We equip police bomb squads, whose technicians still walk up to suspect objects in their suits. We need a tracked bomb disposal robot that is driven from a distance and inspects, grips and carries such objects.

1. Volume: 40 a year. Build cost: no more than 60,000 dollars each.
2. Mass: 200 kg, for the vans' tail lifts.
3. It must pass a 900 mm clear doorway.
4. It must drive at 0.6 m/s on the flat and climb stairs and slopes of 35 degrees and single steps of 350 mm. It must cross grass and rubble, and polished floors without tearing them.
5. It must pick up 5 kg from the floor 1.0 m ahead of its foremost ground contact, and hold 5 kg at a height of 2.0 m. Objects are up to 180 mm wide.
6. If power fails, it must not drop its load, sink or roll away.
7. The operator must see over a 1.2 m counter, and see the ground ahead and the object in the grip.
8. It must run for 4 hours of mixed work at 24 V. It is charged without taking the batteries out, from our 24 V chargers. Ventilation follows IEC 62485-2.
9. It must work by radio, or over a fibre cable with every transmitter off. Our charge and fibre connectors fit 22 mm panel holes.
10. It works in rain, dust and mud.
11. A person standing behind it must be able to reach an emergency stop, whatever its stance.
12. The maker is a builder of special vehicles. It has its own machining, sheet metal, welding, paint and assembly shops, and regional suppliers for castings, forgings, mouldings, extrusions, printed parts, rubber, gears and electronics.

The designer's answer:

## What the brief means in newtons

My piece-by-piece estimate comes to about 230 kg, above the 200 asked, so I size the drives for 230.

- Slope of 35°: 230 × 9.81 × sin 35° = 1,294 N, plus about 92 N of rolling drag. Half of that on a 119 mm pulley radius is 83 N m a side.
- Rising on legs: with the legs nearly flat, half the weight acts 472 mm from each pivot, 532 N m a pair. With the loaded arm stretched forward, the front pair sees about 680 N m.
- Arm level and straight: 5 kg at 1.53 m is 75 N m. The arm itself, estimated at 21 kg centred 0.69 m out, adds 142 N m.

## Stairs, polished floors and a 2 m shelf

| Layout | At the brief's limits | Verdict |
|---|---|---|
| Fixed tracks | Shoulder 435 mm up, so the load reaches 1.97 m; cleats on polished floors | loses |
| Tracks with front flippers | Helps on steps, but lifting only the front tilts the vehicle | loses |
| Tracks with four swinging track legs | Shoulder at 773 mm, load at 2.31 m | chosen |

Each leg has a short tail with a rubber-tyred wheel. With the legs upright, the tails point down and lift the middle tracks 160 mm off the floor. The price is mass and width.

The middle tracks rest on road wheels over only 330 mm, against 460 mm between track centres, which eases skid turns.

## One motor a side for all tracks and wheels

Separate motors in the legs would need cables across a swinging joint. Instead, each side has one 600 W gearmotor in the hull. It drives a hollow hub shaft that carries the middle and leg pulleys, and the middle track drives the other hub. The leg's swing axle runs inside the hollow shaft. Gears of 35 and 24 teeth, with idlers between, drive the wheel: 82.5 × 35/24 = 120.3 mm a radian, against 119.4 for the track, so both keep pace.

If a side's whole 94 N m passes one tail, its teeth press at about 1,380 MPa, and tempered 42CrMo4 bears about 750. Torque limited to suit that, about 28 N m, would not turn the robot on its tyres, which takes about 64 N m a side at a friction of 0.7. So the tail gears are of case-hardened 16MnCr5, which bears about 1,500 MPa, and on wheels the controller holds each side to 75 N m, or about 1,230 MPa.

## Holding still without power

Planetary drives with brakes are more efficient, but they hold only while the brake does. Single-start worms with lead angles under 5° lock themselves, so they drive legs, turret, shoulder, elbow, wrist and grip. They waste over half the power, which slow joints can afford. One worm set serves turret, shoulder and elbow, which suits the cost aim.

| Axis | Needs, N m | Has, N m |
|---|---|---|
| Travel, a side | 83 | 94 (60 × 64/40 = 96, less gear losses) |
| Legs, a pair | 532, in front up to about 680 | 700 (40 × 48 at 36.5%), and 1,000 at peak for a short rise |
| Shoulder | 217 | 250 (16.5 × 36 at 44% = 261) |
| Elbow | about 102 | 250 |
| Turret, on a 35° side slope | about 133 | 250 |
| Wrist pitch | about 27 | 40 |
| Wrist roll, load 60 mm off centre | 3 | 10 |
| Camera pan and tilt | under 1 | 3 and 3.5 |

The turret's crossed roller bearing sees 2 × 233 N m / 0.065 m = 7.2 kN from the arm's moment, against its 20.9 kN. The upper arm tube (88.9 × 76.2 × 3.18) sees about 13 MPa at 250 N m across its 32 mm hole for the harness, and up to three times that at the hole's edge. If one leg takes the whole 1,000 N m peak, the swing axle's 24 mm square sees about 350 MPa in shear, so the axle is tempered 42CrMo4, which yields at about 0.58 × 750 = 435 MPa.

## A grip that stays parallel

One worm turns two wheels, and each swings a finger on a parallelogram of 160 mm links. The pads stay parallel from 0 to 200 mm. At 40% worm efficiency, the motor gives 7 × 32 × 0.4 / 2 = 45 N m a finger, or 280 N. Holding 5 kg at a friction of 0.5 takes 49 N.

## Materials and processes at 40 a year

No injection mould or casting die for a large part pays back at this volume, so most pieces come from plate, bar and tube.

| Pieces | Material | Process | What it asks of the shape |
|---|---|---|---|
| Hull plates, deck, ribs, covers | 6061 | laser, drill, some milling | flat outlines, threads in faces and edges |
| Leg beams, worm cases, head box | 6061 | milled from solid | open pockets with cutter radii |
| Pulleys, hub sleeves | 6061 | turned, milled | round sections, straight tooth gaps |
| Stubs, hub caps, fingers, links | 7075 | turned or milled | short, highly loaded shapes |
| Hub shafts, axles, drive gears | 42CrMo4 | turned, hobbed | flats, keys and splines |
| Tail gears, wheel shafts | 16MnCr5 | turned, hobbed, case-hardened | bores and journals finished last |
| Arm and mast tubes | 6063 | sawn, drilled | spigots bonded or bedded, and screwed |
| Rollers | acetal on 6061 hubs | turned | no bearing seated in plastic |
| Shell | ABS | vacuum formed | 3° draft, 3 mm wall |
| Speaker housing | ASA | printed | one piece |

A formed shell needs one simple tool; an injection mould for a 900 mm part would never earn its cost over 40 a year. Tracks, worm sets, motors, bearings, seals, cameras and drives are bought.

## Batteries that charge inside

Lithium would save mass, but for the cost aim there are two sealed 12 V 40 Ah lead-acid batteries of 13.5 kg each. They hold 960 Wh, an average of 240 W over four hours, less what faster discharge costs.

Gas on charge needs 28 × 0.05 × 12 cells × 8 mA/Ah × 40 Ah / 1,000 = 5.4 cm². Two hooded breathers with 31 mm bores give 7.5 cm² each, one into the hull and one out through the speaker housing.

## Cables

Drives and their fuses sit on the sill, above the batteries. Leads cross the elbow in a loop between two clips. The grip motor's lead runs through the hollow wrist. Head and wrist cameras use Ethernet, so they still work over fibre with their transmitters off. The fibre and charge sockets sit in 22.3 mm holes in the rear plate.

## Building and opening it

1. Screw the swing drives to the floor, then add side plates with hubs and motors, and end plates with the turret.
2. Slide on the middle tracks with their pulleys, then the legs, and tension the tracks.
3. Fit batteries, sill and lid, then the arm from turret to fingers.

Six screws free the shell with everything on it. The batteries come out downward on a gasketed tray. Each robot needs two welded steel trestles, still to be modelled: 380 mm high, 350 mm wide to pass between the tracks, and each made for 250 kg. One goes under the floor at either end of the tray, and they carry the hull before anyone reaches under it, since on its legs alone it could sink on them.

## Check against the brief

| Target | Verdict |
|---|---|
| 60,000 dollars | Not costed; suppliers' prices and shop hours must be added up before release. Plate parts, a shared worm set and a formed shell serve it; lithium cells will add to it |
| 200 kg | Missed: about 230 kg estimated. Before release, lithium cells that suit the buyer's chargers and the motors' peak current must save 27 − 960/100 = 17 kg at about 100 Wh/kg, and lighter plates, leg beams, worm cases, pulleys and shafts the other 13 kg and a reserve for errors in the estimate, with their strength worked out again |
| 900 mm doorway | Met: 819 mm over the hub screws |
| 0.6 m/s | Met: 0.67 m/s |
| 35° slopes and stairs | Torque met; track grip and balance to be tested |
| 350 mm steps, rubble | To be tested |
| Polished floors | Rubber tyres serve it; marking to be tested |
| 5 kg, 1.0 m ahead | Met by geometry and torque: about 1.25 m, front legs down |
| 5 kg at 2.0 m | Met: 2.31 m, on legs |
| 180 mm objects | Met: 200 mm |
| Hold without power | Worms lock by lead angle, travel and roll have brakes; locking under vibration and the brakes' torque to be tested |
| Views | Counter met on legs, with the lens at 1.43 m. Ground and grip have cameras at the front plate and wrist; their fields of view are to be tested |
| 4 hours | To be tested; mixed work must average under 240 W, or the new cells must hold more |
| Charging in place | Provided by the rear socket behind a 15 A fuse; the buyer must still tell us the chargers' current |
| Ventilation | Breather area met; airflow to be tested. The standard's distance from the batteries' vents to sparking parts is to be worked out for the contactor and the isolator, which may have to move or be sealed types |
| Radio or fibre | Provided; to be tested, also that the radio's own transmitter can be off while its fibre port works |
| Rain, dust, mud | Seals, gaskets and bedded seams; to be tested |
| Emergency stop | Met: on the deck's rear edge, about 520 to 950 mm up, and at most 340 + 474 + 102 − 375 = 541 mm in from the rear legs' ends, within an arm's reach of about 650 mm |

The changes still needed for the mass are not in the model yet: it still has the lead-acid batteries and the heavier plates, leg beams, worm cases, pulleys and shafts.

Weak spots I accept or must still settle:

- **Balance:** on the middle tracks alone, the stretched arm can tip the robot forward, so the front legs go down first. The controller lets the arm past a safe reach only once the front legs' encoders and motor current show them pressing on the ground, and keeps them down until it is back; that reach is still to be worked out for level ground and slopes.
- **Clearance:** on tracks, the battery tray's screws clear flat ground by only 37 mm. On rubble it must rise on its legs.
- **Mast:** cleats strike at 0.667 / 0.05 = 13 Hz. The mast is estimated to ring above 18 Hz, still to be tested.
- **Elbow:** the forearm meets the mast near the end of its range, so the controller stops it earlier.

design.py (build123d, millimetres) builds the pieces and their assembly, and ends with product, the parts list, where each made piece names the folder of its shop programs. Its other words: bodies: what moves as one, the first standing still; joins: how the copies of a body hold; joints: a tree, each at 0 in the pose drawn; loops: pins that close a linkage; couples: gears, screws, belts and cables; cables: drawn only; order: each copy with the way it comes from, and how far; show: about six seconds of the product at work; yearly: how many are made in a year; spec: the ratings, loads, sizes and flows of such a product; drives: what moves each axis; tools: tool points with their payload. Part 1 of 6:

FILE: design.py
"""X runs across the vehicle, forward is -y; it stands on its legs."""
from collections import defaultdict
from contextlib import contextmanager
from math import acos, asin, atan, atan2, ceil, cos, degrees, dist, hypot, pi, radians, sin, tan

from build123d import *


# Plate and sheet as stocked
PLATE, THIN_PLATE, SHEET, THIN_SHEET = 9.53, 4.76, 3.04, 2.66

# Tracks: endless and steel-corded; inside, round teeth and a guide rib between two smooth lanes for the wheels; cleats outside
TRACK_PITCH, CARCASS = 25, 8
TOOTH_D, TOOTH_HEIGHT, TOOTH_PLAY = 12, 4.5, 1.5
RIB_WIDTH, RIB_HEIGHT, TOOTHED = 8, 8, 0.6  # the teeth take this share of the width
CLEAT_FOOT, CLEAT_TOP, CLEAT_HEIGHT = 24, 17, 10
PULLEY_TEETH, TIP_TEETH = 30, 22
PULLEY_R, TIP_R = (teeth * TRACK_PITCH / 2 / pi for teeth in (PULLEY_TEETH, TIP_TEETH))
MAIN_TRACK_AT, MAIN_TRACK_WIDTH = 230, 70  # "at": from the vehicle's middle plane
LEG_TRACK_AT, LEG_TRACK_WIDTH = 302, 50

# Legs
PIVOT, LEG, LEG_ANGLE = 340, 474, 54
TAIL_BEND = 15
HUB_Z = round(TIP_R + CARCASS / 2 + CLEAT_HEIGHT + LEG * sin(radians(LEG_ANGLE)), 1)
BEAM_IN, BEAM_FLOOR, BEAM_OUT = 340, 349, 369
BEAM_HUB_R, BEAM_TIP_R, BEAM_TAIL_R = 70, 43, 30
COVER_SEAM = 350
TAIL_MODULE, HUB_GEAR, IDLER, TAIL_PINION = 2, 35, 29, 24  # the tyres keep pace with the tracks within 1%
TAIL_GEARS_AT, TAIL_GEAR_WIDTH = 350, 12
IDLERS_AT = [TAIL_MODULE * ((HUB_GEAR + IDLER) / 2 + k * IDLER) for k in range(3)]
TAIL = IDLERS_AT[-1] + TAIL_MODULE * (IDLER + TAIL_PINION) / 2
WHEEL_D, RIM_D, WHEEL_AT, WHEEL_WIDTH, WHEEL_DISH = 165, 130, 285, 45, 19
CAP_AT, CAP_FACE, CAP_PCD = BEAM_OUT + PLATE, 394.5, 50
LEG_ROLLER_D, LEG_ROLLERS_AT = 76, (190, 289)
ROAD_WHEEL_D, ROAD_WHEELS_AT, ROAD_WHEEL_DROP = 100, (-165, -55, 55, 165), 79
TENSION_ROLLER_D, TENSION_ROLLER_RISE = 82, 106
ROLLER_CAP_D, ROLLER_SCREWS_D, ROLLER_SCREW_COUNT, ROLLER_BEARING_DEPTH = 60, 48, 10, 17

# Hubs, from the middle plane outward
AXLE_D, AXLE_BORE, AXLE_SQUARE, AXLE_END = 31.75, 31.8, 24, 393.5
SPLINE_MODULE, SPLINE_TEETH, SPLINE_HALF, SPLINE_PLAY = 1.25, 28, 36, 0.05  # involute, centred on its flanks
SHAFT_D, SHAFT_IN, SHAFT_OUT = 50, 125, 368
HUB_PLAY = 0.05  # of a keyed hub on its shaft, whose size is set by the bearings
HUB_BORE = SHAFT_D + HUB_PLAY
SHAFT_HEX, FLAT_PLAY = 46, 0.03  # the gears sit on the shaft's six flats; the play comes off every square and hexagon that drives
SLEEVE_D, SLEEVE_IN, SLEEVE_OUT, SLEEVE_PCD = 84, 151, 238, 102
OUTER_BEARING_AT = 217
MAIN_PULLEY_AT, MAIN_PULLEY_HUB, LEG_PULLEY_AT = 257, 298.5, 319
DRIVE_MODULE, DRIVE_GEAR, DRIVE_PINION, DRIVE_GEARS_AT, DRIVE_GEAR_WIDTH = 2.5, 64, 40, 131, 16
DRIVE_CENTRES = DRIVE_MODULE * (DRIVE_GEAR + DRIVE_PINION) / 2
MOTOR_PLATE_AT, PINION_END, SLEEVE_FLANGE = 115, 161, 11

# Hull and shell
HULL_X, HULL_Y, HULL_BELOW, SILL_Z = 180, 436, 96, 657
FLOOR_PAST, END_BELOW = 70, 76  # from the hubs: the hull's lower corners are cut back inside the tracks' carcass
FLOOR_Z, FLOOR_Y, END_Z, SILL_TOP = HUB_Z - HULL_BELOW, PIVOT + FLOOR_PAST, HUB_Z - END_BELOW, SILL_Z + SHEET
SHELL_X, SHELL_Y, DECK_Z, SHELL_WALL, SHELL_EDGE = 245, 452, 820, 3, 14
SHELL_NOSE, SHELL_TAIL = (740, 24), (770, 20)  # where each end starts to lean in, and how far
SHELL_DRAFT = 3
SHELL_TAPER_Y, SHELL_REAR_X = 340, 205
BULGE, BULGE_Y, BULGE_Z = 20, 195, (775, 803)
DECK_AT = DECK_Z - SHELL_WALL - THIN_PLATE
SHELF_Z, SHELF_THICK, SHELF_FRONT = 533, 12.7, 612
GUSSET_X = 45
BATTERY = (197, 165, 170)
LAMP_AT, DRIVE_CAMERA_AT = (-92, 472), (-22, 455)

# Arm
TURRET_Y, TURRET_Z, TURRET_TOP = -548, SHELF_Z + 28.5, 613
TURRET_BOX_HALF, TURRET_BOX_FRONT, TURRET_BOX_BACK, TURRET_BOX_R = 97, 63, 93, 30
GREASE_CUP_AT, GREASE_CUP = (61, -4), (18, 36, 35)  # on the turret's roof
COLUMN_D, COLUMN_PCD, FOOT_D = 70, 81, 92
SHOULDER_Z = 773
ELBOW_BACK, ELBOW_UP = 258, 457  # from the shoulder
UPPER_ARM_ANGLE, KNEE_AT = 42, -380
UPPER_TUBE, TUBE_FRONT = (88.9, 76.2, 3.18), 10
ARM_HALF, TUBE_BACK = UPPER_TUBE[1] / 2, TUBE_FRONT + UPPER_TUBE[0]
CHEEK_IN = ARM_HALF - PLATE
SHOULDER_CHEEK_R, ELBOW_CHEEK_R, KNEE_HALF = 57, 42, 42
FOREARM_PITCH, FOREARM_RISE, FOREARM = 5, 26, 575
ROOT_AT, FOREARM_TUBE_AT, FORK_AT, FORK_END, FORK_FAR = 95, 135, 495, 538, -36
OCTAGON, OCTAGON_CORNER, OCTAGON_WALL, SPIGOT = 62, 15, 3, 30
FOREARM_SPIGOT, SPIGOT_BORE, SPIGOT_LEAD = 62, 42, 1
BOND_GAP = 0.4  # a side, round a spigot: it takes up the scatter of an extruded bore, and is filled with epoxy
WRIST_BOX_AT, SHAFT_TUBE, CAN_TUBE, REAR_CAN_D = 66, (38.1, 2.1), (53.975, 2), 48
CAN_REAR, CAN_STEP, CAN_FRONT = -65, 85, 205
KNUCKLE_FACE, ROLL_FACE, ROLL_D, GRIPPER_BACK = 33, 75, 64, 42  # the first two from the wrist axis
LINK, LINK_ANGLE, LINK_OFFSET, LINK_THICK = 160, 20, (30, -26), 6.35
FINGER_IN, FINGER_END, FINGER_HEIGHT, PAD = 47, 195, 52, 3
WRIST_CAMERA_AT, WRIST_CAMERA_BACK = (505, 160), 28

# Mast, head and deck fittings
MAST_Y, MAST_SEAMS, MAST_TOP, HEAD_Z = -55, (836, 1107, 1265), 1371, 1383
HEAD_X, HEAD_Y, HEAD_HEIGHT = (-35, 28), (-135, 80), 100
TILT_AT, VENT_AT = (-50, 45), (-36, 72)
CAMERA_SIZE, CAMERA_Y = 74, (-88, 72)
SPEAKER_AT, SPEAKER_BOX, SPEAKER_ROOF, SPEAKER_Z = (-113, 302), (120, 125, 160), (66, 52), 64
ROD_AERIAL_AT = (-10, -128)
STOP_AT = (0, 375)  # on the deck's rear edge, within reach of one who stands behind the tracks

# Ball and roller bearings: bore, outside, width, grams, kind
BEARINGS = {"6910": (50, 72, 12, 130, "deep groove ball bearing 6910-2RS"), "6810": (50, 65, 7, 52, "deep groove ball bearing 6810-2RS"),
            "6806": (30, 42, 7, 26, "deep groove ball bearing 6806-2RS"), "6904": (20, 37, 9, 37, "deep groove ball bearing 6904-2RS"),
            "6004": (20, 42, 12, 69, "deep groove ball bearing 6004-2RS"), "3202": (15, 35, 15.9, 66, "double row angular contact ball bearing 3202-2RS"),
            "71910": (50, 72, 12, 130, "sealed angular contact ball bearing 71910"), "7204": (20, 47, 14, 110, "angular contact ball bearing 7204"),
            "30202": (15, 35, 11.75, 55, "taper roller bearing 30202"), "7001": (12, 28, 8, 21, "sealed angular contact ball bearing 7001"),
            "5013": (50, 80, 13, 270, "crossed roller bearing 5013, 20.9 kN"), "6204": (20, 47, 14, 106, "deep groove ball bearing 6204-2RS")}
K5, G5 = 0.01, 0.01  # on the diameter: a journal over its bearing's bore, and one under it that is drawn out by hand
M7, N7, TIGHT = 0.01, 0.025, 0.08  # a seat under an outer ring that stands and under one that turns, and an acetal bore under its hub
PRESS, SLIP = 0.02, 0.08  # a reamed hole under the m6 pin that it holds, and over the one that it slides on
HOLDS, SLIDES = ({d: round(d + over, 2) for d in (8, 12)} for over in (-PRESS, SLIP))
SEAT_M6, JOURNAL_F7 = 0.01, 0.025  # on the diameter: a pin's seat over its nominal size, and its journal under it, where a pressed-in bush runs
IDLER_PIN, KNUCKLE_PIN = (12, 35, 8), (8, 20, 10)  # nominal size, length, length of the seat
IDLER_BUSH = (12, 14, 12)  # ISO 3547: bore, outside, length
SHIM = 0.5  # a pack of 0.1 to 1, made up at assembly until its bearings have no end play
SEAT = {size: round(outside - M7, 2) for size, (_, outside, *_) in BEARINGS.items()}
KEY_DEPTH = {6: 3.5, 14: 5.5}  # DIN 6885: the seat in the shaft, by the key's width
LARGE_WASHERS = {4: (4.3, 12, 1, 0.8), 5: (5.3, 15, 1, 1.2), 6: (6.4, 18, 1.6, 2.8), 8: (8.4, 24, 2, 6.2), 10: (10.5, 30, 2.5, 12)}  # ISO 7093: bore, outside, thickness, grams
# Rivet nuts: thread, head, head height, body length, threaded length
RIVET_NUTS, RIVET_HOLE, CLINCH_HOLE = {"Rivet nut M4": (4, 6.9, 0.5, 10, 4.5), "Rivet nut M6": (6, 9.9, 0.6, 13.9, 6.5), "Flanged rivet nut M6": (6, 13, 1.5, 16.5, 6.5)}, {4: 6, 6: 9}, 5.4
# Circlips to DIN 471, by shaft: thickness, groove diameter, groove width, lug height, back, plier hole, gap, grams
CIRCLIPS = {8: (0.8, 7.6, 0.9, 3.2, 1.5, 1.2, 1.8, 0.2), 15: (1, 14.3, 1.1, 3.6, 2.2, 1.7, 3.3, 0.7), 20: (1.2, 19, 1.3, 4, 2.6, 2, 3.6, 1.3), 50: (2, 47, 2.15, 6.9, 5.1, 2.5, 6.3, 9.8)}
# Circlips to DIN 472, by bore, with the same sizes
BORE_CLIPS = {35: (1.5, 37, 1.6, 5.4, 3.4, 2.5, 6.8, 3.5), 47: (1.75, 49.5, 1.85, 6.4, 4.4, 2.5, 7.3, 6.7)}


# ---------------------------------------------------------------- modelling tools
WAY = {sign + axis: Vector(*[(k == i) * (1 if sign == "+" else -1) for k in range(3)]) for i, axis in enumerate("xyz") for sign in "+-"}
CLEAR = {3: 3.4, 4: 4.5, 5: 5.5, 6: 6.6, 8: 9, 10: 11, 12: 13.5}
COUNTERBORE = {3: 6.5, 4: 7.8, 5: 9.5, 6: 11, 8: 15, 10: 18}
LEAD_IN = 0.5
UP, DOWN = (Align.CENTER, Align.CENTER, Align.MIN), (Align.CENTER, Align.CENTER, Align.MAX)


def polar(r, angle, centre=(0, 0)):
    return centre[0] + r * cos(radians(angle)), centre[1] + r * sin(radians(angle))


def bolt_circle(d, count, start=0, centre=(0, 0)):
    return [polar(d / 2, start + 360 * k / count, centre) for k in range(count)]


def corners(a, b, centre=(0, 0)):
    return [(centre[0] + i * a, centre[1] + j * b) for i in (-1, 1) for j in (-1, 1)]


def spots(face, level, points):
    """Places on a face such as "+z", their z pointing out of it. Points give the other two coordinates in the order x, y, z."""
    k = "xyz".index(face[1])
    return [Location(Plane((*p[:k], level, *p[k:]), z_dir=WAY[face])) for p in points]


def across(axis, level):
    """The sketch plane square to an axis, with the coordinates of spots()."""
    return {"x": Plane.YZ.offset(level), "y": Plane.XZ.offset(-level), "z": Plane.XY.offset(level)}[axis]


def rounded(points, radius=0):
    """A polygon whose corners (x, y) or (x, y, radius) are rounded."""
    turn = sum(p[0] * q[1] - q[0] * p[1] for p, q in zip(points, [*points[1:], points[0]]))
    points = list(points) if turn > 0 else list(points)[::-1]
    with BuildSketch(mode=Mode.PRIVATE) as sketch:
        Polygon(*[p[:2] for p in points], align=None)
        for p in points:
            if r := p[2] if len(p) > 2 else radius:
                fillet(sketch.vertices().sort_by_distance((*p[:2], 0))[0], r)
    return sketch.sketch


def oblong(x0, x1, y0, y1, radius=0):
    return rounded([(x0, y0), (x1, y0), (x1, y1), (x0, y1)], radius)


def tangent_angle(a, b):
    """The direction, from their centres, in which the outer tangent touches circles a and b (x, y, r); r is negative on the tangent's other side."""
    return degrees(atan2(b[1] - a[1], b[0] - a[0]) - acos((a[2] - b[2]) / dist(a[:2], b[:2])))


def band(circles, offset=0):
    """The face inside a cord that runs anticlockwise round circles (x, y, r); a negative r presses on it from outside, and r = 0 is a corner."""
    angles = [tangent_angle(a, b) for a, b in zip(circles, [*circles[1:], circles[0]])]
    edges = []
    for k, (x, y, r) in enumerate(circles):
        wrap = (angles[k] - angles[k - 1]) % 360 - 360 * (r < 0)
        arc = [polar(r + offset, angles[k - 1] + wrap * t, (x, y)) for t in (0, 0.5, 1)]
        if abs(r + offset) > 0 and 0.01 < abs(wrap) < 359.99:
            edges.append(Edge.make_three_point_arc(*arc))
        after = circles[(k + 1) % len(circles)]
        edges.append(Edge.make_line(arc[2], polar(after[2] + offset, angles[k], after[:2])))
    return Face(Wire(edges))


def blended(shape, near, radius):
    """A face with its corner nearest a point rounded."""
    face = shape.face()
    return face.fillet_2d(radius, [face.vertices().sort_by_distance((*near, 0))[0]])


def slot(a, b, width):
    return band([(*a, width / 2), (*b, width / 2)])


def curved_slot(radius, width, ends=None):
    """A ring, or so many degrees of it to both sides of +x."""
    if ends is None:
        return round_face(2 * radius + width) - round_face(2 * radius - width)
    with BuildSketch(mode=Mode.PRIVATE) as sketch:
        SlotArc(Edge.make_three_point_arc(*(polar(radius, a) for a in (-ends, 0, ends))), width)
    return sketch.sketch


def octagon(inset=0, centre=(0, 0)):
    """The section of the forearm and the mast."""
    half, flat = OCTAGON / 2 - inset, OCTAGON / 2 - OCTAGON_CORNER - inset * tan(radians(22.5))
    return [(centre[0] + x, centre[1] + y) for x, y in [(half, -flat), (half, flat), (flat, half), (-flat, half), (-half, flat), (-half, -flat), (-flat, -half), (flat, -half)]]


def turn_points(points, angle):
    return [polar(dist(p, (0, 0)), degrees(atan2(p[1], p[0])) + angle) for p in points]


def round_face(d, centre=(0, 0)):
    return Face(Wire.make_circle(d / 2)).moved(Location(centre))


def hexagon(across_flats, corner=0):
    """A corner lies on +x."""
    return rounded(bolt_circle(across_flats / cos(radians(30)), 6), corner)


def pad(sketch, axis, start, end, mode=Mode.ADD):
    """Extrudes a sketch along an axis from start to end."""
    extrude(across(axis, start) * sketch, amount=abs(end - start), dir=WAY[("+" if end > start else "-") + axis], mode=mode)


def pocket(sketch, axis, start, end):
    pad(sketch, axis, start, end, Mode.SUBTRACT)


def flats(across_flats, z0, z1):
    """Six flats on a shaft, for a hexagon bore."""
    pocket(round_face(2 * across_flats) - hexagon(across_flats - FLAT_PLAY), "z", z0, z1)


def lead_in(part, axis, level):
    """Chamfers the end of a spigot, which lies on a level."""
    ends = part.faces().filter_by(lambda f: f.is_planar and abs(f.normal_at().dot(WAY["+" + axis])) > 0.999 and abs(f.center().dot(WAY["+" + axis]) - level) < 0.001)
    chamfer([edge for end in ends for edge in end.outer_wire().edges()], SPIGOT_LEAD)


def chamfered(points):
    """The corners of a section (r, z), with those given as (r, z, chamfer) broken."""
    out = []
    for k, p in enumerate(points):
        for q in (points[k - 1], points[(k + 1) % len(points)]) if len(p) > 2 else (p,):
            share = p[2] / dist(p[:2], q[:2]) if len(p) > 2 else 0
            out.append((p[0] + (q[0] - p[0]) * share, p[1] + (q[1] - p[1]) * share))
    return out


def turned(section, mode=Mode.ADD):
    revolve(Plane.XZ * rounded(section), Axis.Z, mode=mode)


def sleeve(bore, outside, z0, z1, edge=LEAD_IN):
    """The section of a plain ring."""
    return chamfered([(bore / 2, z0, edge), (outside / 2, z0, edge), (outside / 2, z1, edge), (bore / 2, z1, edge)])


def groove(shaft, at, outward):
    """The corners of a circlip's groove, rising along z; the clip lies against a face at 'at' and stands off it toward outward."""
    d, width = CIRCLIPS[shaft][1:3]
    z0, z1 = sorted((at, at + outward * width))
    return [(shaft / 2, z0), (d / 2, z0), (d / 2, z1), (shaft / 2, z1)]


def keyway(width, reach, z0, z1):
    """A hub's keyway, on +x."""
    pocket(oblong(0, reach, -width / 2, width / 2), "z", z0, z1)


def key_seat(shaft_d, size, middle):
    """A shaft's keyway for a key (width, height, length), on +x."""
    width, _, length = size
    pocket(slot((0, middle - (length - width) / 2), (0, middle + (length - width) / 2), width), "x", shaft_d / 2 - KEY_DEPTH[width], shaft_d / 2 + 1)


def holes(face, level, points, d, depth):
    """Plain holes; one at a metric thread's diameter is tapped."""
    with Locations(*spots(face, level, points)):
        Cylinder(d / 2, depth, align=DOWN, mode=Mode.SUBTRACT)


def sunk(face, level, points, d, depth, mouth):
    with Locations(*spots(face, level, points)):
        add(Solid.revolve((Plane.XZ * rounded([(0, 0), (mouth / 2, 0), (d / 2, (d - mouth) / 2), (d / 2, -depth), (0, -depth)])).face(), 360, Axis.Z), mode=Mode.SUBTRACT)


def bores(face, level, points, d, depth):
    """Seats with a lead-in."""
    sunk(face, level, points, d, depth, d + 2 * LEAD_IN)


def countersunk(face, level, points, size, depth):
    sunk(face, level, points, CLEAR[size], depth, 2.24 * size)


def counterbored(face, level, points, size, depth, head):
    holes(face, level, points, COUNTERBORE[size], head)
    holes(face, level, points, CLEAR[size], depth)


def gear_face(module, teeth, backlash, over=1, under=1.25):
    """Involute teeth of 20 degrees, the first on +x, so many modules over and under their pitch circle. Each flank is drawn as one arc"""
    pitch_r, pressure = module * teeth / 2, radians(20)
    base, tip, root = pitch_r * cos(pressure), pitch_r + over * module, pitch_r - under * module
    involute = lambda a: tan(a) - a
    half = lambda r: degrees(pi / 2 / teeth - backlash / 2 / pitch_r + involute(pressure) - involute(acos(min(base / r, 1))))
    radii = [max(base, root), (max(base, root) + tip) / 2, tip]
    edges = []
    for k in range(teeth):
        at = 360 * k / teeth
        flanks = [[polar(r, at + side * half(r)) for r in radii] for side in (-1, 1)]
        edges += [Edge.make_three_point_arc(*f) for f in flanks] + [Edge.make_three_point_arc(flanks[0][2], polar(tip, at), flanks[1][2])]
        edges += [Edge.make_line(polar(root, at + side * half(root)), f[0]) for side, f in zip((-1, 1), flanks) if base > root]
        edges.append(Edge.make_three_point_arc(polar(root, at + half(root)), polar(root, at + 180 / teeth), polar(root, at + 360 / teeth - half(root))))
    return Face(Wire(edges))


# ---------------------------------------------------------------- worm drives
class WormSet:
    """A matched set from a gear maker, and its room in a case: a right-handed single-start worm, case-hardened and ground,
    and a throated wheel of CuAl10Ni on a steel hub, which it touches along lines. The cases are packed with grease.
    The wheel turns about z; the worm lies along y at x = centres, with its motor toward -y; the lid is on +z.
    The wheel's end play is measured before its upper bearing goes in, and taken out by the shim under that bearing.
    A screw behind the end cover clamps the far bearing on the worm. Without it the worm screws out of its wheel and slides out of that bearing;
    the wheel then lifts, and the bearing is pushed out through the cover's bore."""

    def __init__(self, name, module, teeth, worm_d, centres, width, thread, **sizes):
        self.name, self.module, self.teeth, self.worm_d, self.centres, self.width, self.thread = name, module, teeth, worm_d, centres, width, thread
        self.__dict__.update(sizes)
        self.lead, self.backlash, self.flank = pi * module, 0.1 * module, tan(radians(20))
        self.tip, self.root = worm_d / 2 + module, worm_d / 2 - 1.25 * module
        self.throat = worm_d / 2 - module  # the radius of the wheel's hollow
        self.wheel_tip = centres - self.throat + module / 3
        self.journal, outside, seat_width = BEARINGS[self.wheel_bearing][:3]
        self.seat_d, self.lip = SEAT[self.wheel_bearing], outside / 2 - 2.5
        self.worm_journal, self.tunnel, self.worm_seat = BEARINGS[self.worm_bearing][:3]
        self.hub, self.pilot = self.seat + seat_width, self.face - self.near - self.worm_seat
        self.worm_end, self.cover_at = self.far + self.ring - 0.5, self.far + self.worm_seat + 1.6  # ring: the width of the far bearing's inner ring
        self.clip = self.near + self.worm_seat + SHIM if self.tunnel in BORE_CLIPS else None  # a circlip takes the worm's thrust there, so that its motor can come off
        self.lid_screws = [polar((self.room + self.drum) / 2 - 0.1, a) for a in (60, 120, 180, 240, 300)]

    def half_thread(self, radius):
        return self.lead / 4 - (radius - self.worm_d / 2) * self.flank

    def gap(self, z):
        """The room that the thread sweeps between two teeth at a level, as the wheel rolls past it."""
        rolling, hob = self.module * self.teeth / 2, self.tip + 0.25 * self.module

        def edge(r, side):
            reached = []
            for k in range(-400, 401):
                x, y = polar(r, k / 10)
                if (radius := hypot(self.centres - x, z)) <= hob:
                    flank = self.lead * atan2(z, self.centres - x) / 2 / pi + side * (self.half_thread(radius) + self.backlash / 4)
                    reached.append(side * (k / 10 - degrees((y - flank) / rolling)))
            return *polar(r, side * max(reached)), z

        bottom, top = self.centres - (hob ** 2 - z ** 2) ** 0.5 + 0.01, self.wheel_tip + self.module / 2
        flanks = [[edge(bottom + (top - bottom) * t, side) for t in (0, 0.15, 0.4, 0.7, 1)] for side in (-1, 1)]
        return Face(Wire([Edge.make_spline([Vector(p) for p in f]) for f in flanks] + [Edge.make_line(flanks[0][k], flanks[1][k]) for k in (0, -1)]))

    def wheel(self, bore, clips=False):
        """A tooth stands on +x."""
        r, shoulder, side, end = (self.journal + K5) / 2, self.journal / 2 + 2.5, self.width / 2, self.hub + 6 * clips
        low, high = ([(r if x > r - K5 else x, z) for x, z in groove(self.journal, s * self.hub, s)] if clips else [] for s in (-1, 1))
        turned(chamfered([(bore / 2, -end, 0.5), (r, -end, 0.5), *low, (r, -self.seat), (shoulder, -self.seat), (shoulder, -side), (self.wheel_tip, -side),
                          (self.wheel_tip, side), (shoulder, side), (shoulder, self.seat), (r, self.seat), *high, (r, end, 0.5), (bore / 2, end, 0.5)]))
        revolve(Plane.XZ * round_face(2 * self.throat, (self.centres, 0)), Axis.Z, mode=Mode.SUBTRACT)
        gap = Solid.make_loft([self.gap((side + 0.1) * k / 3).outer_wire() for k in range(-3, 4)])
        add([Rot(0, 0, (k + 0.5) * 360 / self.teeth) * gap for k in range(self.teeth)], mode=Mode.SUBTRACT)

    def worm(self):
        """Along z; the groove's middle crosses +x at z = 0, and a slot takes the motor's tang."""
        r, slip, shank, half = (self.worm_journal + K5) / 2, (self.worm_journal - G5) / 2, round(self.root - 0.25, 1), self.thread / 2
        turned(chamfered([(0, -self.near - self.worm_seat), (r, -self.near - self.worm_seat, 0.5), (r, -self.near), (shank, -self.near), (shank, -half), (self.tip, -half),
                          (self.tip, half), (shank, half), (shank, self.far), (slip, self.far), (slip, self.worm_end, 0.5), (0, self.worm_end)]))
        flank = [(radius, self.lead / 2 - self.half_thread(radius) + self.backlash / 4) for radius in (self.root, self.tip + 0.5)]
        section = Plane.XZ * rounded([(radius, -z) for radius, z in flank] + flank[::-1])
        turn = Solid.sweep(section.face(), Edge.make_helix(self.lead, self.lead, self.worm_d / 2), is_frenet=True)
        count = ceil(self.thread / 2 / self.lead + 0.5)
        for k in range(-count, count):
            add(turn.moved(Location((0, 0, k * self.lead))), mode=Mode.SUBTRACT)
        self.tang_slot(-self.near - self.worm_seat)
        holes("+z", self.worm_end, [(0, 0)], self.end_screw, 16)

    def tang_slot(self, end):
        pocket(oblong(-self.tang / 2, self.tang / 2, -self.worm_journal, self.worm_journal), "z", end, end + self.worm_seat - 1)

    def lid_section(self):
        return chamfered([(self.lip, self.inner), (self.room - 0.05, self.inner, self.relief), (self.room - 0.05, self.half - self.lid), (self.drum, self.half - self.lid),
                          (self.drum, self.half, 0.3), (self.seat_d / 2, self.half, 0.5), (self.seat_d / 2, self.seat - SHIM), (self.lip, self.seat - SHIM)])

    def lid_room(self, top, at=0):
        """Lid recess and the wheel's pocket; at: a second wheel's x."""
        holes("+z", top, [(at, 0)], 2 * self.drum + 0.4, top - self.half + self.lid)
        bores("+z", self.half - self.lid, [(at, 0)], 2 * self.room, self.half - self.lid + self.inner)
        holes("+z", self.half - self.lid, [(at - x if at else x, y) for x, y in self.lid_screws], self.lid_screw, 3.5 * self.lid_screw)

    def wheel_room(self, top=None, at=0):
        """With the seat of the lower bearing."""
        self.lid_room(top or self.half, at)
        holes("+z", 0, [(at, 0)], 2 * self.lip, self.half)
        bores("-z", -self.half, [(at, 0)], self.seat_d, self.half - self.seat)

    def clip_groove(self):
        """The middle of the groove's face that is nearest the worm, its diameter and its width."""
        return (self.centres, -self.clip, 0), *BORE_CLIPS[self.tunnel][1:3]

    def worm_room(self):
        """A tunnel for the worm and both its bearings, the end cover's bore right through, and the motor's flange."""
        depth = self.face + self.far + self.worm_seat
        bores("-y", -self.face, [(self.centres, 0)], self.tunnel, depth)
        holes("-y", -self.face, [(self.centres, 0)], self.cover[0], 2 * depth)
        holes("-y", -self.face, corners(*self.motor_pitch, (self.centres, 0)), self.motor_screw, 3.5 * self.motor_screw)
        if self.clip:
            _, d, width = self.clip_groove()
            holes("+y", -self.clip, [(self.centres, 0)], d, width)


JOINT_SPACER = 1.21
SWING = WormSet("Swing", 3, 48, 36, 90, 28, 50, wheel_bearing="6910", worm_bearing="7204", inner=15.5, seat=18.5, half=30.5, room=76.5, drum=86, lid=5, lid_screw=4, relief=2,
                far=39, near=62, face=88, tang=8, motor_pitch=(24.75, 24.75), motor_screw=5, ring=14, end_screw=8, cover=(35, 7))
ARM = WormSet("Arm", 2.5, 36, 29, 60, 24, 36, wheel_bearing="71910", worm_bearing="30202", inner=12.5, seat=CHEEK_IN - JOINT_SPACER - BEARINGS["71910"][2], half=28, room=51.3, drum=59.5, lid=4, lid_screw=3, relief=3.5,
              far=27, near=44, face=65, tang=7, motor_pitch=(29, 17), motor_screw=4, ring=11, end_screw=6, cover=(30, 4))
WRIST = WormSet("Wrist", 1.5, 32, 22, 35, 16, 24, wheel_bearing="6806", worm_bearing="7001", inner=9.5, seat=12, half=19, room=26.5, drum=34.5, lid=3, lid_screw=3, relief=1,
                far=18, near=24, face=36, tang=4.8, motor_pitch=(14.5, 14.5), motor_screw=3, ring=8, end_screw=5, cover=(22, 4))
ARM_HEX, WRIST_HEX = 32, 19  # the wheels' bores: axles of this section carry the torque into the links, and the screws only clamp
ARM_AXLE_D, WRIST_AXLE_D = 36, 21  # over the corners
ARM_FLANGE, ARM_FLANGE_DEPTH = bolt_circle(41, 6, 30), 16
WRIST_PHASE = 90 + 90 / WRIST.teeth  # a quarter tooth, so that both fingers stand alike
SWING_FEET = [(x, z) for x in (-15, 55) for z in (-18, 18)]
SWING_BACK, SWING_TOE = SWING.centres + SWING.half, HULL_Y - PLATE - PIVOT  # the cross rail and the end plate take the legs' torque there
SWING_SCREWS, TOE_SCREWS = corners(18, 9.5, (0, FLOOR_Z + 21.5)), corners(18, 8.5, (0, HUB_Z - 44.5))  # across the vehicle, and height
READER_SCREWS = [(-52, -12), (-52, 12)]
SKID_FOOT, SKID_KNEE, SKID_PLAY = (55, 82), (74, 61), 1.5  # the inner corners of the skid bar, past the hub and below it
SWING_POCKET, SWING_POCKET_DEPTH = (56, 28), 8  # in both faces of its case: middle radius and width


def make_swing_wheel():
    with BuildPart() as part:
        SWING.wheel(AXLE_BORE, clips=True)
        pocket(gear_face(SPLINE_MODULE, SPLINE_TEETH, 0, over=1.25, under=0.75), "z", -2 * SPLINE_HALF, 2 * SPLINE_HALF)
        for s in (-1, 1):
            pocket(round_face(124) - round_face(58), "z", s * 5, s * SWING.width / 2)
    return part.part


def make_arm_wheel():
    with BuildPart() as part:
        ARM.wheel(ARM_HEX - 2)
        pocket(hexagon(ARM_HEX), "z", -ARM.hub, ARM.hub)
        for face, s in (("+z", 1), ("-z", -1)):
            holes(face, s * ARM.hub, ARM_FLANGE, 5, ARM_FLANGE_DEPTH)
            pocket(round_face(76) - round_face(56), "z", s * 6, s * ARM.width / 2)
    return part.part


def make_wrist_wheel():
    with BuildPart() as part:
        WRIST.wheel(WRIST_HEX - 2)
        pocket(Rot(0, 0, WRIST_PHASE) * hexagon(WRIST_HEX), "z", -WRIST.hub, WRIST.hub)
    return part.part


def make_worm(kind):
    with BuildPart() as part:
        kind.worm()
    return part.part


def make_lid(kind):
    with BuildPart() as part:
        turned(kind.lid_section())
        if kind is SWING:
            pocket(curved_slot(*SWING_POCKET), "z", kind.half - SWING_POCKET_DEPTH, kind.half)
        countersunk("+z", kind.half, kind.lid_screws, kind.lid_screw, kind.lid)
    return part.part


def make_swing_case():
    (foot, low), (knee, high) = ((SKID_PLAY - past, below - SKID_PLAY) for past, below in (SKID_FOOT, SKID_KNEE))
    with BuildPart() as part:
        pad(band([(0, 0, SWING.drum), (25, -SWING.face, 0), (SWING_BACK, -SWING.face, 0), (SWING_BACK, HULL_BELOW, 0), (-SWING_TOE, HULL_BELOW, 0), (-SWING_TOE, 25, 0)]), "z", -SWING.half, SWING.half)
        pocket(rounded([(foot, 100), (foot, low, 9), (knee, high, 9), (-100, high), (-100, 100)]), "z", -SWING.half, SWING.half)  # clears the skid bar
        SWING.wheel_room()
        SWING.worm_room()
        holes("+y", HULL_BELOW, SWING_FEET, 8, 16)
        for face, x, points, depth in (("+x", SWING_BACK, SWING_SCREWS, 16), ("-x", -SWING_TOE, TOE_SCREWS, 14)):
            holes(face, x, [(HUB_Z - z, side) for side, z in points], 6, depth)
        pocket(curved_slot(*SWING_POCKET, 145), "z", -SWING.half, SWING_POCKET_DEPTH - SWING.half)
        holes("-z", -SWING.half, READER_SCREWS, 3, 10)
    return part.part


# ---------------------------------------------------------------- hull; its seams, and the screws that pass through it, are bedded in sealant
INNER_X, RECESS = HULL_X - PLATE, 6
WALL_X, WALL_Y = HULL_X - PLATE / 2, HULL_Y - PLATE / 2
CORNER_SCREWS = [END_Z + 17 + k * 69 for k in range(4)]
FLOOR_SCREWS_Y, FLOOR_SCREWS_X, SILL_SCREWS_Y = (-400, -250, -110, 110, 250, 400), (-110, 110), (-390, -290, -100, 100, 290, 390)
SKID_Y, SKID_SCREWS = (PIVOT + SKID_FOOT[0] + FLOOR_Y) / 2, [(x, END_Z + 7.5) for x in (-140, -60, 60, 140)]  # its screws through the floor, and through the end plate
MOTOR_POSTS = [(-66, 152), (66, 152), (-72, 96), (72, 96)]
POST_SEAT = (18, 2)  # in both plates: the posts set the gears' centre distance
STUB_SPIGOT = 20
SLIDE_SCREWS, SLIDE_TRAVEL = bolt_circle(104, 2), (-20, 28)  # clear of the roller; the track's length goes from -7 to +14
SLIDE_TONGUE, SLIDE_WINDOW, SLIDE_LUG = (12, -66), (5, -54, -20), (22, -111, -95)  # half widths, and heights from the roller
LUG_SCREWS = bolt_circle(28, 2, 0, (0, sum(SLIDE_LUG[1:]) / 2))
RAIL_AT, RAIL_SCREWS = PIVOT - SWING_BACK, (FLOOR_Z + 10, FLOOR_Z + 28)
SHELF_SCREWS = [(x, SHELF_Z - SHELF_THICK / 2) for x in (-150, -100, -50, 0, 110, 150)]
GUSSET_SCREWS, GUSSET_TOP_SCREWS = [(GUSSET_X, 455), (GUSSET_X, 495)], [(GUSSET_X, -HULL_Y - 12), (GUSSET_X, -505)]
LAMP_SCREWS, CAMERA_EARS, EAR_THICK = bolt_circle(50, 2, 0, LAMP_AT), bolt_circle(62, 2, 45), 4  # the drive camera is screwed on from outside
MOTOR_PORT_AT, MOTOR_PORT, MOTOR_SEAL = (ARM.centres, TURRET_Z), 60, (56, 72, 7)  # the turret's motor reaches back into the hull
MOTOR_SEAL_GRIP = 1.4  # the seal's free lip is 2.5% under the motor's can
GLANDS = {"harness": (140, 630), "sensor": (100, 630), "shoulder": (105, 500)}
DRIVE_CAMERA_LEAD = (DRIVE_CAMERA_AT[0] - 15, DRIVE_CAMERA_AT[1])
PANEL, PANEL_HOLE = {"Isolator": (80, 530), "Tether socket": (80, 470), "Charge socket": (-80, 470)}, 22.3  # IEC 60947-5-1 panel hole
# The batteries' gas: air comes in beside them, and leaves through the deck and the speaker's housing; each breather has 7.5 cm2, for 5.4 to IEC 62485-2
INLET_AT, OUTLET_AT, BREATHER_THREAD, BREATHER_BORE = (-80, 530), (0, 128), 40, 31
DECK_VENTS, LEAD_HOLE = [(SPEAKER_AT[0] + x, SPEAKER_AT[1] + 20) for x in (-30, 0, 30)], 24
BATTERY_STOPS = corners(60, BATTERY[0] / 2 + 8)  # along the vehicle and across it, as the strap's screws
STRAP_T, STRAP_R, STRAP_Y, STRAP_FOOT = 1.9, 2, 50, 26
STRAP_X = BATTERY[1] + 2.5
STRAP_SCREWS = corners(STRAP_X + 17, 32)
TRAY_WINDOW, TRAY_SCREWS = (117, 198), [(x, y) for x in (-135, 135) for y in range(-180, 181, 90)]  # the batteries come out downward
TRAY_GAP, GASKET_WIDTH, GASKET_THICK = RIVET_NUTS["Flanged rivet nut M6"][2], 10, 2.3  # the nuts' heads stop the squeeze at 35%
TRAY_Z = FLOOR_Z - THIN_PLATE - TRAY_GAP
POST_X, POST_D, CROSS_RIBS_AT, DECK_RIB = 195, 19.05, (-100, 290), 38  # ribs under the deck carry the mast to four of the posts
POSTS = [(s * POST_X, y) for s in (-1, 1) for y in (-330, *CROSS_RIBS_AT)]
SILL_GAP, SEAL_LIP, SEAL_WIDTH, SEAL_THICK = 4, 0.6, 14, 2
LONG_RIB_X, MAST_BOSS = 29, 12  # the mast's foot stands on four bosses, through the shell
MAST_SCREWS = corners(LONG_RIB_X, LONG_RIB_X, (0, MAST_Y))
CROSS_RIB_SCREWS, LONG_RIB_SCREWS = [s * x for s in (-1, 1) for x in (LONG_RIB_X, 110, 176)], (MAST_Y, 70, 180, 277)
RIB_SCREWS = [(x, y) for x in CROSS_RIB_SCREWS for y in CROSS_RIBS_AT] + [(s * LONG_RIB_X, y) for s in (-1, 1) for y in LONG_RIB_SCREWS]
SPEAKER_SCREWS = corners(40, SPEAKER_BOX[1] / 2 + 12, SPEAKER_AT)
# Electronics on the sill: places, size and angle
MODULES = {"Servo drive": ([(x, y) for y in (-160, 160) for x in (-85, 85)], (100, 60, 32), 0), "Arm drive": ([(-85, -55)], (140, 90, 36), 0), "Contactor": ([(-125, 55)], (56, 46, 56), 0),
           "Battery plug": ([(-30, 55)], (56, 40, 34), 0), "Fuse block": ([(-60, 104)], (56, 26, 26), 0), "Converter": ([(105, 35)], (70, 44, 24), 0), "Radio": ([(105, 95)], (100, 50, 24), 0),
           "Branch fuses": ([(-211, 50)], (120, 44, 34), 90), "Minus bar": ([(211, 50)], (120, 30, 30), 90), "Harness block": ([(0, -160)], (44, 30, 26), 90)}
BOARD_AT, BOARD, BOARD_HOLES, BOARD_LIFT = (95, -60), (120, 80, 1.6), corners(55, 35), 10
BOARD_PLUGS = {"24 V": (-44, 32), "stop": (-44, 21), "coil": (-44, -32), "radio": (39, 32), "CAN": (39, -32)}


def rail_screws():
    return [(s * (RAIL_AT - PLATE / 2), z - HUB_Z) for s in (-1, 1) for z in RAIL_SCREWS]


def make_side_plate():
    """x along the vehicle, y up from the hubs, z outward. The travel motor sits at +x."""
    hubs, top = [(-PIVOT, 0), (PIVOT, 0)], SILL_Z - HUB_Z
    half = [(FLOOR_Y, -HULL_BELOW), (HULL_Y, -END_BELOW), (HULL_Y, top)]
    with BuildPart() as part:
        pad(rounded(half + [(-x, y) for x, y in half[::-1]]), "z", INNER_X, HULL_X)
        for recess in [(-265, -62, -58, 152), (62, 250, -58, 152), (-52, 52, -58, -10), (-52, 52, 16, 95), (-415, -275, 70, 152)]:
            pocket(oblong(*recess, 10), "z", INNER_X, INNER_X + RECESS)
        bores("+z", HULL_X, hubs, SLEEVE_D, PLATE)
        holes("+z", HULL_X, [p for hub in hubs for p in bolt_circle(SLEEVE_PCD, 6, 0, hub)], 6, PLATE)
        bores("+z", HULL_X, [(x, -ROAD_WHEEL_DROP) for x in ROAD_WHEELS_AT], STUB_SPIGOT, PLATE)
        holes("+z", HULL_X, [(x, TENSION_ROLLER_RISE + y) for x, y in SLIDE_SCREWS], 8, PLATE)
        holes("+z", HULL_X, [(x, TENSION_ROLLER_RISE + y) for x, y in LUG_SCREWS], 5, PLATE)
        holes("-z", INNER_X, [(PIVOT + x, y) for x, y in MOTOR_POSTS], *POST_SEAT)
        countersunk("+z", HULL_X, [(PIVOT + x, y) for x, y in MOTOR_POSTS], 8, PLATE)
        countersunk("+z", HULL_X, [(s * WALL_Y, z - HUB_Z) for s in (-1, 1) for z in CORNER_SCREWS], 4, PLATE)
        countersunk("+z", HULL_X, rail_screws(), 5, PLATE)
        holes("-y", -HULL_BELOW, [(x, WALL_X) for x in FLOOR_SCREWS_Y], 5, 15)
        holes("+y", top, [(x, WALL_X) for x in SILL_SCREWS_Y], 5, 13)
    return part.part


def end_plate():
    """x across, y the height above the floor, z outward from the outer face."""
    pad(oblong(-INNER_X, INNER_X, END_Z, SILL_Z), "z", -PLATE, 0)
    for face, x in (("+x", INNER_X), ("-x", -INNER_X)):
        holes(face, x, [(z, -PLATE / 2) for z in CORNER_SCREWS], 4, 14)
    countersunk("+z", 0, SKID_SCREWS, 4, PLATE)
    countersunk("+z", 0, TOE_SCREWS, 6, PLATE)


SKID = [(PIVOT + past, HUB_Z - below) for past, below in ((SKID_FOOT[0], HULL_BELOW), (FLOOR_PAST, HULL_BELOW), (SWING_TOE, END_BELOW), (SWING_TOE, SKID_KNEE[1]), SKID_KNEE, SKID_FOOT)]


def make_skid_bar():
    """It closes the slant between the floor and an end plate"""
    with BuildPart() as part:
        pad(rounded(SKID), "x", 0.3 - INNER_X, INNER_X - 0.3)
        holes("-z", FLOOR_Z, [(x, SKID_Y) for x in FLOOR_SCREWS_X], 5, 15)
        holes("+y", HULL_Y - PLATE, SKID_SCREWS, 4, 14)
    return part.part


def make_cross_rail():
    half = [(INNER_X, FLOOR_Z), (INNER_X, FLOOR_Z + 38), (SWING.half, FLOOR_Z + 52)]
    with BuildPart() as part:
        pad(rounded(half + [(-x, z) for x, z in half[::-1]]), "z", -PLATE, 0)
        holes("+z", 0, SWING_SCREWS, CLEAR[6], PLATE)
        for face, x in (("+x", INNER_X), ("-x", -INNER_X)):
            holes(face, x, [(z, -PLATE / 2) for z in RAIL_SCREWS], 5, 15)
    return part.part


def make_front_plate():
    with BuildPart() as part:
        end_plate()
        holes("+z", 0, SHELF_SCREWS, CLEAR[6], PLATE)
        holes("+z", 0, GUSSET_SCREWS, CLEAR[5], PLATE)
        holes("+z", 0, LAMP_SCREWS, CLEAR[4], PLATE)
        holes("+z", 0, [(DRIVE_CAMERA_AT[0] + x, DRIVE_CAMERA_AT[1] + y) for x, y in CAMERA_EARS], 4, PLATE)
        holes("+z", 0, [MOTOR_PORT_AT], MOTOR_PORT, PLATE)
        bores("-z", -PLATE, [MOTOR_PORT_AT], *MOTOR_SEAL[1:])
        holes("+z", 0, [LAMP_AT, DRIVE_CAMERA_LEAD], 11, PLATE)
        holes("+z", 0, GLANDS.values(), 20, PLATE)  # M20 x 1.5 glands
    return part.part


def make_rear_plate():
    half = [(40, 465), (40, 432), (150, 432), (150, 640)]
    with BuildPart() as part:
        end_plate()
        pocket(rounded(half + [(-x, z) for x, z in half[::-1]], 10), "z", -PLATE, RECESS - PLATE)
        holes("+z", 0, PANEL.values(), PANEL_HOLE, PLATE)
        holes("+z", 0, [INLET_AT], BREATHER_THREAD + 0.5, PLATE)
    return part.part


def floor_screws():
    return [(s * WALL_X, y) for s in (-1, 1) for y in FLOOR_SCREWS_Y] + [(x, s * SKID_Y) for s in (-1, 1) for x in FLOOR_SCREWS_X]


def swing_feet(end):
    return [(z, end * (PIVOT - x)) for x, z in SWING_FEET]


def make_floor():
    with BuildPart() as part:
        pad(oblong(-HULL_X - 2, HULL_X + 2, -FLOOR_Y, FLOOR_Y, 3), "z", -THIN_PLATE, 0)
        holes("+z", 0, floor_screws(), CLEAR[5], THIN_PLATE)
        holes("+z", 0, swing_feet(-1) + swing_feet(1), CLEAR[8], THIN_PLATE)
        pocket(tray_outline(0), "z", -THIN_PLATE, 0)
        holes("+z", 0, TRAY_SCREWS, RIVET_HOLE[6], THIN_PLATE)
    return part.part


def tray_outline(out):
    x, y = TRAY_WINDOW
    return oblong(-x - out, x + out, -y - out, y + out, 5 + out)


def make_battery_tray():
    x, y = TRAY_SCREWS[-1][0] + 10, TRAY_WINDOW[1] + GASKET_WIDTH + 2
    with BuildPart() as part:
        pad(oblong(-x, x, -y, y, 15), "z", -THIN_PLATE, 0)
        holes("+z", 0, TRAY_SCREWS, CLEAR[6], THIN_PLATE)
        holes("+z", 0, turn_points(STRAP_SCREWS + BATTERY_STOPS, 90), 4, THIN_PLATE)
    return part.part


def make_tray_gasket():
    with BuildPart() as part:
        pad(tray_outline(GASKET_WIDTH + 0.5) - tray_outline(0.5), "z", 0, GASKET_THICK)
    return part.part


def shell_plan(inset, front=0, rear=0):
    x, y = SHELL_X - inset, SHELL_Y - inset
    return [(-x, front - y, 18), (x, front - y, 18), (x, SHELL_TAPER_Y - inset / 5, 40), (SHELL_REAR_X - 0.7 * inset, y - rear, 24), (0.7 * inset - SHELL_REAR_X, y - rear, 24), (-x, SHELL_TAPER_Y - inset / 5, 40)]


def bulge_plan(inset, out, radius):
    side = [(SHELL_X - 20, BULGE_Y + 20 - 1.4 * inset), (SHELL_X + out - inset, BULGE_Y - out - 0.4 * inset, radius)]
    right = [(x, -y, *r) for x, y, *r in side] + side[::-1]
    return rounded(right + [(-x, -y, *r) for x, y, *r in right])


def shell_foot(gap):
    """The shell's inside at the sill, less a gap."""
    inset = SHELL_WALL + gap
    return rounded([(x, y, max(r - inset, 2)) for x, y, r in shell_plan(inset)]) + bulge_plan(inset, BULGE, SHELL_EDGE + 6 - inset)


def module_screws(at, size, angle=0):
    return bolt_circle(size[0] + 12, 2, angle, at)


def make_sill():
    """Closes the shell over the tracks, and carries the electronics"""
    with BuildPart() as part:
        pad(shell_foot(SILL_GAP), "z", 0, SHEET)
        for s in (-1, 1):
            pocket(oblong(-164, 164, s * 200, s * 420, 15), "z", 0, SHEET)
        holes("+z", SHEET, [(s * WALL_X, y) for s in (-1, 1) for y in SILL_SCREWS_Y], CLEAR[5], SHEET)
        holes("+z", SHEET, POSTS, CLEAR[6], SHEET)
        holes("+z", SHEET, [p for places, *shape in MODULES.values() for at in places for p in module_screws(at, *shape)], CLINCH_HOLE, SHEET)
        holes("+z", SHEET, [(BOARD_AT[0] + x, BOARD_AT[1] + y) for x, y in BOARD_HOLES], CLEAR[3], SHEET)
    return part.part


def make_sill_seal():
    """Its edge stands over the sill's and wipes the shell"""
    with BuildPart() as part:
        pad(shell_foot(-SEAL_LIP) - shell_foot(SEAL_WIDTH), "z", 0, SEAL_THICK)
    return part.part


POST = chamfered([(0, SILL_TOP), (POST_D / 2, SILL_TOP, 0.5), (POST_D / 2, DECK_AT, 0.5), (0, DECK_AT)])


def make_deck_post():
    with BuildPart() as part:
        turned(POST)
        holes("+z", DECK_AT, [(0, 0)], 6, 18)
        holes("-z", SILL_TOP, [(0, 0)], 6, 18)
    return part.part

def make_deck():
    with BuildPart() as part:
        pad(rounded([(-215, -355), (215, -355), (215, 355), (165, 405), (-165, 405), (-215, 355)], 15), "z", 0, THIN_PLATE)
        for window in [(-170, 170, -320, -150), (55, 170, -80, 270), (-170, -55, -80, 205), (45, 170, 310, 375), (-16, 16, 20, 260)]:
            pocket(oblong(*window, 15), "z", 0, THIN_PLATE)
        holes("+z", THIN_PLATE, POSTS, CLEAR[6], THIN_PLATE)
        holes("+z", THIN_PLATE, MAST_SCREWS, CLEAR[5], THIN_PLATE)
        countersunk("+z", THIN_PLATE, RIB_SCREWS, 4, THIN_PLATE)
        holes("+z", THIN_PLATE, SPEAKER_SCREWS, 4, THIN_PLATE)
        holes("+z", THIN_PLATE, [ROD_AERIAL_AT], 12.5, THIN_PLATE)
        holes("+z", THIN_PLATE, [(0, MAST_Y), *DECK_VENTS], LEAD_HOLE, THIN_PLATE)
        holes("+z", THIN_PLATE, [STOP_AT], 40, THIN_PLATE)  # room for the stop button's nut
    return part.part


def make_cross_rib():
    """x across, y up from the deck's underside"""
    end = POST_X - POST_D / 2 - 1.5
    half = [(end, 0), (end, -18, 4), (2 * LONG_RIB_X, -DECK_RIB, 20)]
    with BuildPart() as part:
        pad(rounded(half + [(-x, *rest) for x, *rest in half[::-1]]), "z", -PLATE / 2, PLATE / 2)
        holes("+y", 0, [(x, 0) for x in CROSS_RIB_SCREWS], 4, 14)
    return part.part


def make_long_rib():
    """x backward, y up from the deck's underside. It is shallower over the rear swing motor"""
    front, rear = CROSS_RIBS_AT[0] + PLATE / 2 + 0.3, CROSS_RIBS_AT[1] - PLATE / 2 - 0.3
    with BuildPart() as part:
        pad(rounded([(front, 0), (front, -DECK_RIB, 4), (20, -DECK_RIB), (215, -22), (rear, -22, 4), (rear, 0)]), "z", -PLATE / 2, PLATE / 2)
        holes("+y", 0, [(y, 0) for y in LONG_RIB_SCREWS], 4, 14)
        holes("+y", 0, [(y, 0) for x, y in MAST_SCREWS if x > 0], 5, 21)
    return part.part


def shell_body(inset, bottom=SILL_Z):
    """The shell's outside, or with an inset its inside."""
    lean, top = lambda z: inset + (z - SILL_Z) * tan(radians(SHELL_DRAFT)), DECK_Z - inset
    slope = lambda z, start, run: max(z - start + inset / 5, 0) * run / (DECK_Z - start)

    def plan(z):
        return across("z", z) * rounded([(x, y, r - inset) for x, y, r in shell_plan(lean(z), slope(z, *SHELL_NOSE), slope(z, *SHELL_TAIL))])

    def bulge(z, out):
        return across("z", z) * bulge_plan(lean(z), out, SHELL_EDGE + 6 - inset)

    with BuildPart(mode=Mode.PRIVATE) as body:
        loft([plan(z) for z in (bottom, SHELL_NOSE[0] - inset / 5, SHELL_TAIL[0] - inset / 5, top)], ruled=True)
        fillet(body.faces().sort_by(Axis.Z)[-1].edges(), SHELL_EDGE - inset)
        loft([bulge(z - inset / 3 * (z > bottom), out) for z, out in ((bottom, BULGE), (BULGE_Z[0] - 4, BULGE), (BULGE_Z[0] + 3, BULGE - 2.3), (BULGE_Z[1], -1))], ruled=True)
    return body.part


def make_shell():
    """Vacuum-formed, and bonded to the deck. The lid's screws pass through it and clamp the deck alone."""
    with BuildPart() as part:
        add(shell_body(0))
        add(shell_body(SHELL_WALL, SILL_Z - 1), mode=Mode.SUBTRACT)
        holes("+z", DECK_Z, POSTS, 13, SHELL_WALL)
        holes("+z", DECK_Z, SPEAKER_SCREWS, 5.5, SHELL_WALL)
        holes("+z", DECK_Z, MAST_SCREWS, MAST_BOSS + 1, SHELL_WALL)
        holes("+z", DECK_Z, [STOP_AT], 22.5, SHELL_WALL)  # IEC 60947-5-1 panel hole
        holes("+z", DECK_Z, [ROD_AERIAL_AT], 13, SHELL_WALL)
        holes("+z", DECK_Z, [(0, MAST_Y), *DECK_VENTS], LEAD_HOLE, SHELL_WALL)
    return part.part


TURRET_FEET = [*corners(86, 40, (0, -5)), (0, 80)]  # from the turret's axis
CABLE_BORE, SHELF_GROMMET = 22, 12  # up through the turret


def make_shelf():
    with BuildPart() as part:
        pad(rounded([(-165, -HULL_Y, 0), (-165, -HULL_Y - 25, 10), (-TURRET_BOX_HALF - 2, -SHELF_FRONT, 8), (TURRET_BOX_HALF + 2, -SHELF_FRONT, 8), (165, -HULL_Y - 25, 10), (165, -HULL_Y, 0)]), "z", SHELF_Z - SHELF_THICK, SHELF_Z)
        holes("+z", SHELF_Z, [(0, TURRET_Y)], 2 * SHELF_GROMMET, SHELF_THICK - 3)
        holes("+z", SHELF_Z, [(0, TURRET_Y)], SHELF_GROMMET, SHELF_THICK)
        holes("+z", SHELF_Z, [(x, TURRET_Y + y) for x, y in TURRET_FEET], CLEAR[8], SHELF_THICK)
        countersunk("+z", SHELF_Z, GUSSET_TOP_SCREWS, 5, SHELF_THICK)
        holes("+y", -HULL_Y, SHELF_SCREWS, 6, 20)
    return part.part


def make_gusset():
    top = SHELF_Z - SHELF_THICK
    with BuildPart() as part:
        pad(rounded([(-HULL_Y, top, 0), (-525, top, 0), (-525, top - 18, 4), (-HULL_Y - 22, 440, 4), (-HULL_Y, 440, 0)]), "z", -PLATE / 2, PLATE / 2)
        holes("+x", -HULL_Y, [(z, 0) for _, z in GUSSET_SCREWS], 5, 14)
        holes("+y", top, [(y, 0) for _, y in GUSSET_TOP_SCREWS], 5, 15)
    return part.part


def make_battery_strap():
    t, r, height = STRAP_T, STRAP_R, BATTERY[2]
    half = [(STRAP_X + t + STRAP_FOOT, 0), (STRAP_X + t + STRAP_FOOT, t), (STRAP_X + t, t, r), (STRAP_X + t, height + t, r + t)]
    under = [(STRAP_X, height, r), (STRAP_X, 0, r + t)]
    flip = lambda points: [(-p[0], *p[1:]) for p in points[::-1]]
    with BuildPart() as part:
        pad(rounded(half + flip(half) + flip(under) + under), "y", -STRAP_Y, STRAP_Y)
        holes("+z", t, STRAP_SCREWS, CLEAR[4], t)
    return part.part


def make_battery_stop():
    with BuildPart() as part:
        pad(oblong(-80, 80, -7.5, 7.5, 3), "z", 0, PLATE)
        holes("+z", PLATE, [(x, 0) for x, y in BATTERY_STOPS if y > 0], CLEAR[4], PLATE)
    return part.part


# ---------------------------------------------------------------- hubs and travel drive; z outward from the middle plane
TRAVEL_PILOT, TRAVEL_PITCH = 60, 34
PULLEY_KEY = (14, 9, 80), MAIN_PULLEY_HUB  # one for both pulleys
PINION_KEY = (6, 6, 28), (DRIVE_GEARS_AT + PINION_END) / 2  # each key's size and middle
HUB_KEYWAY, PINION_KEYWAY = (14, SHAFT_D / 2 + 3.8), (6, 12.8)
HEX_BORE, SHAFT_STEP = SHAFT_HEX - 2, 250  # a gear's bore before it is broached; where the shaft's wall thickens for the key
SLEEVE_R, AXLE_SEAT_R = SEAT["6910"] / 2, SEAT["6806"] / 2
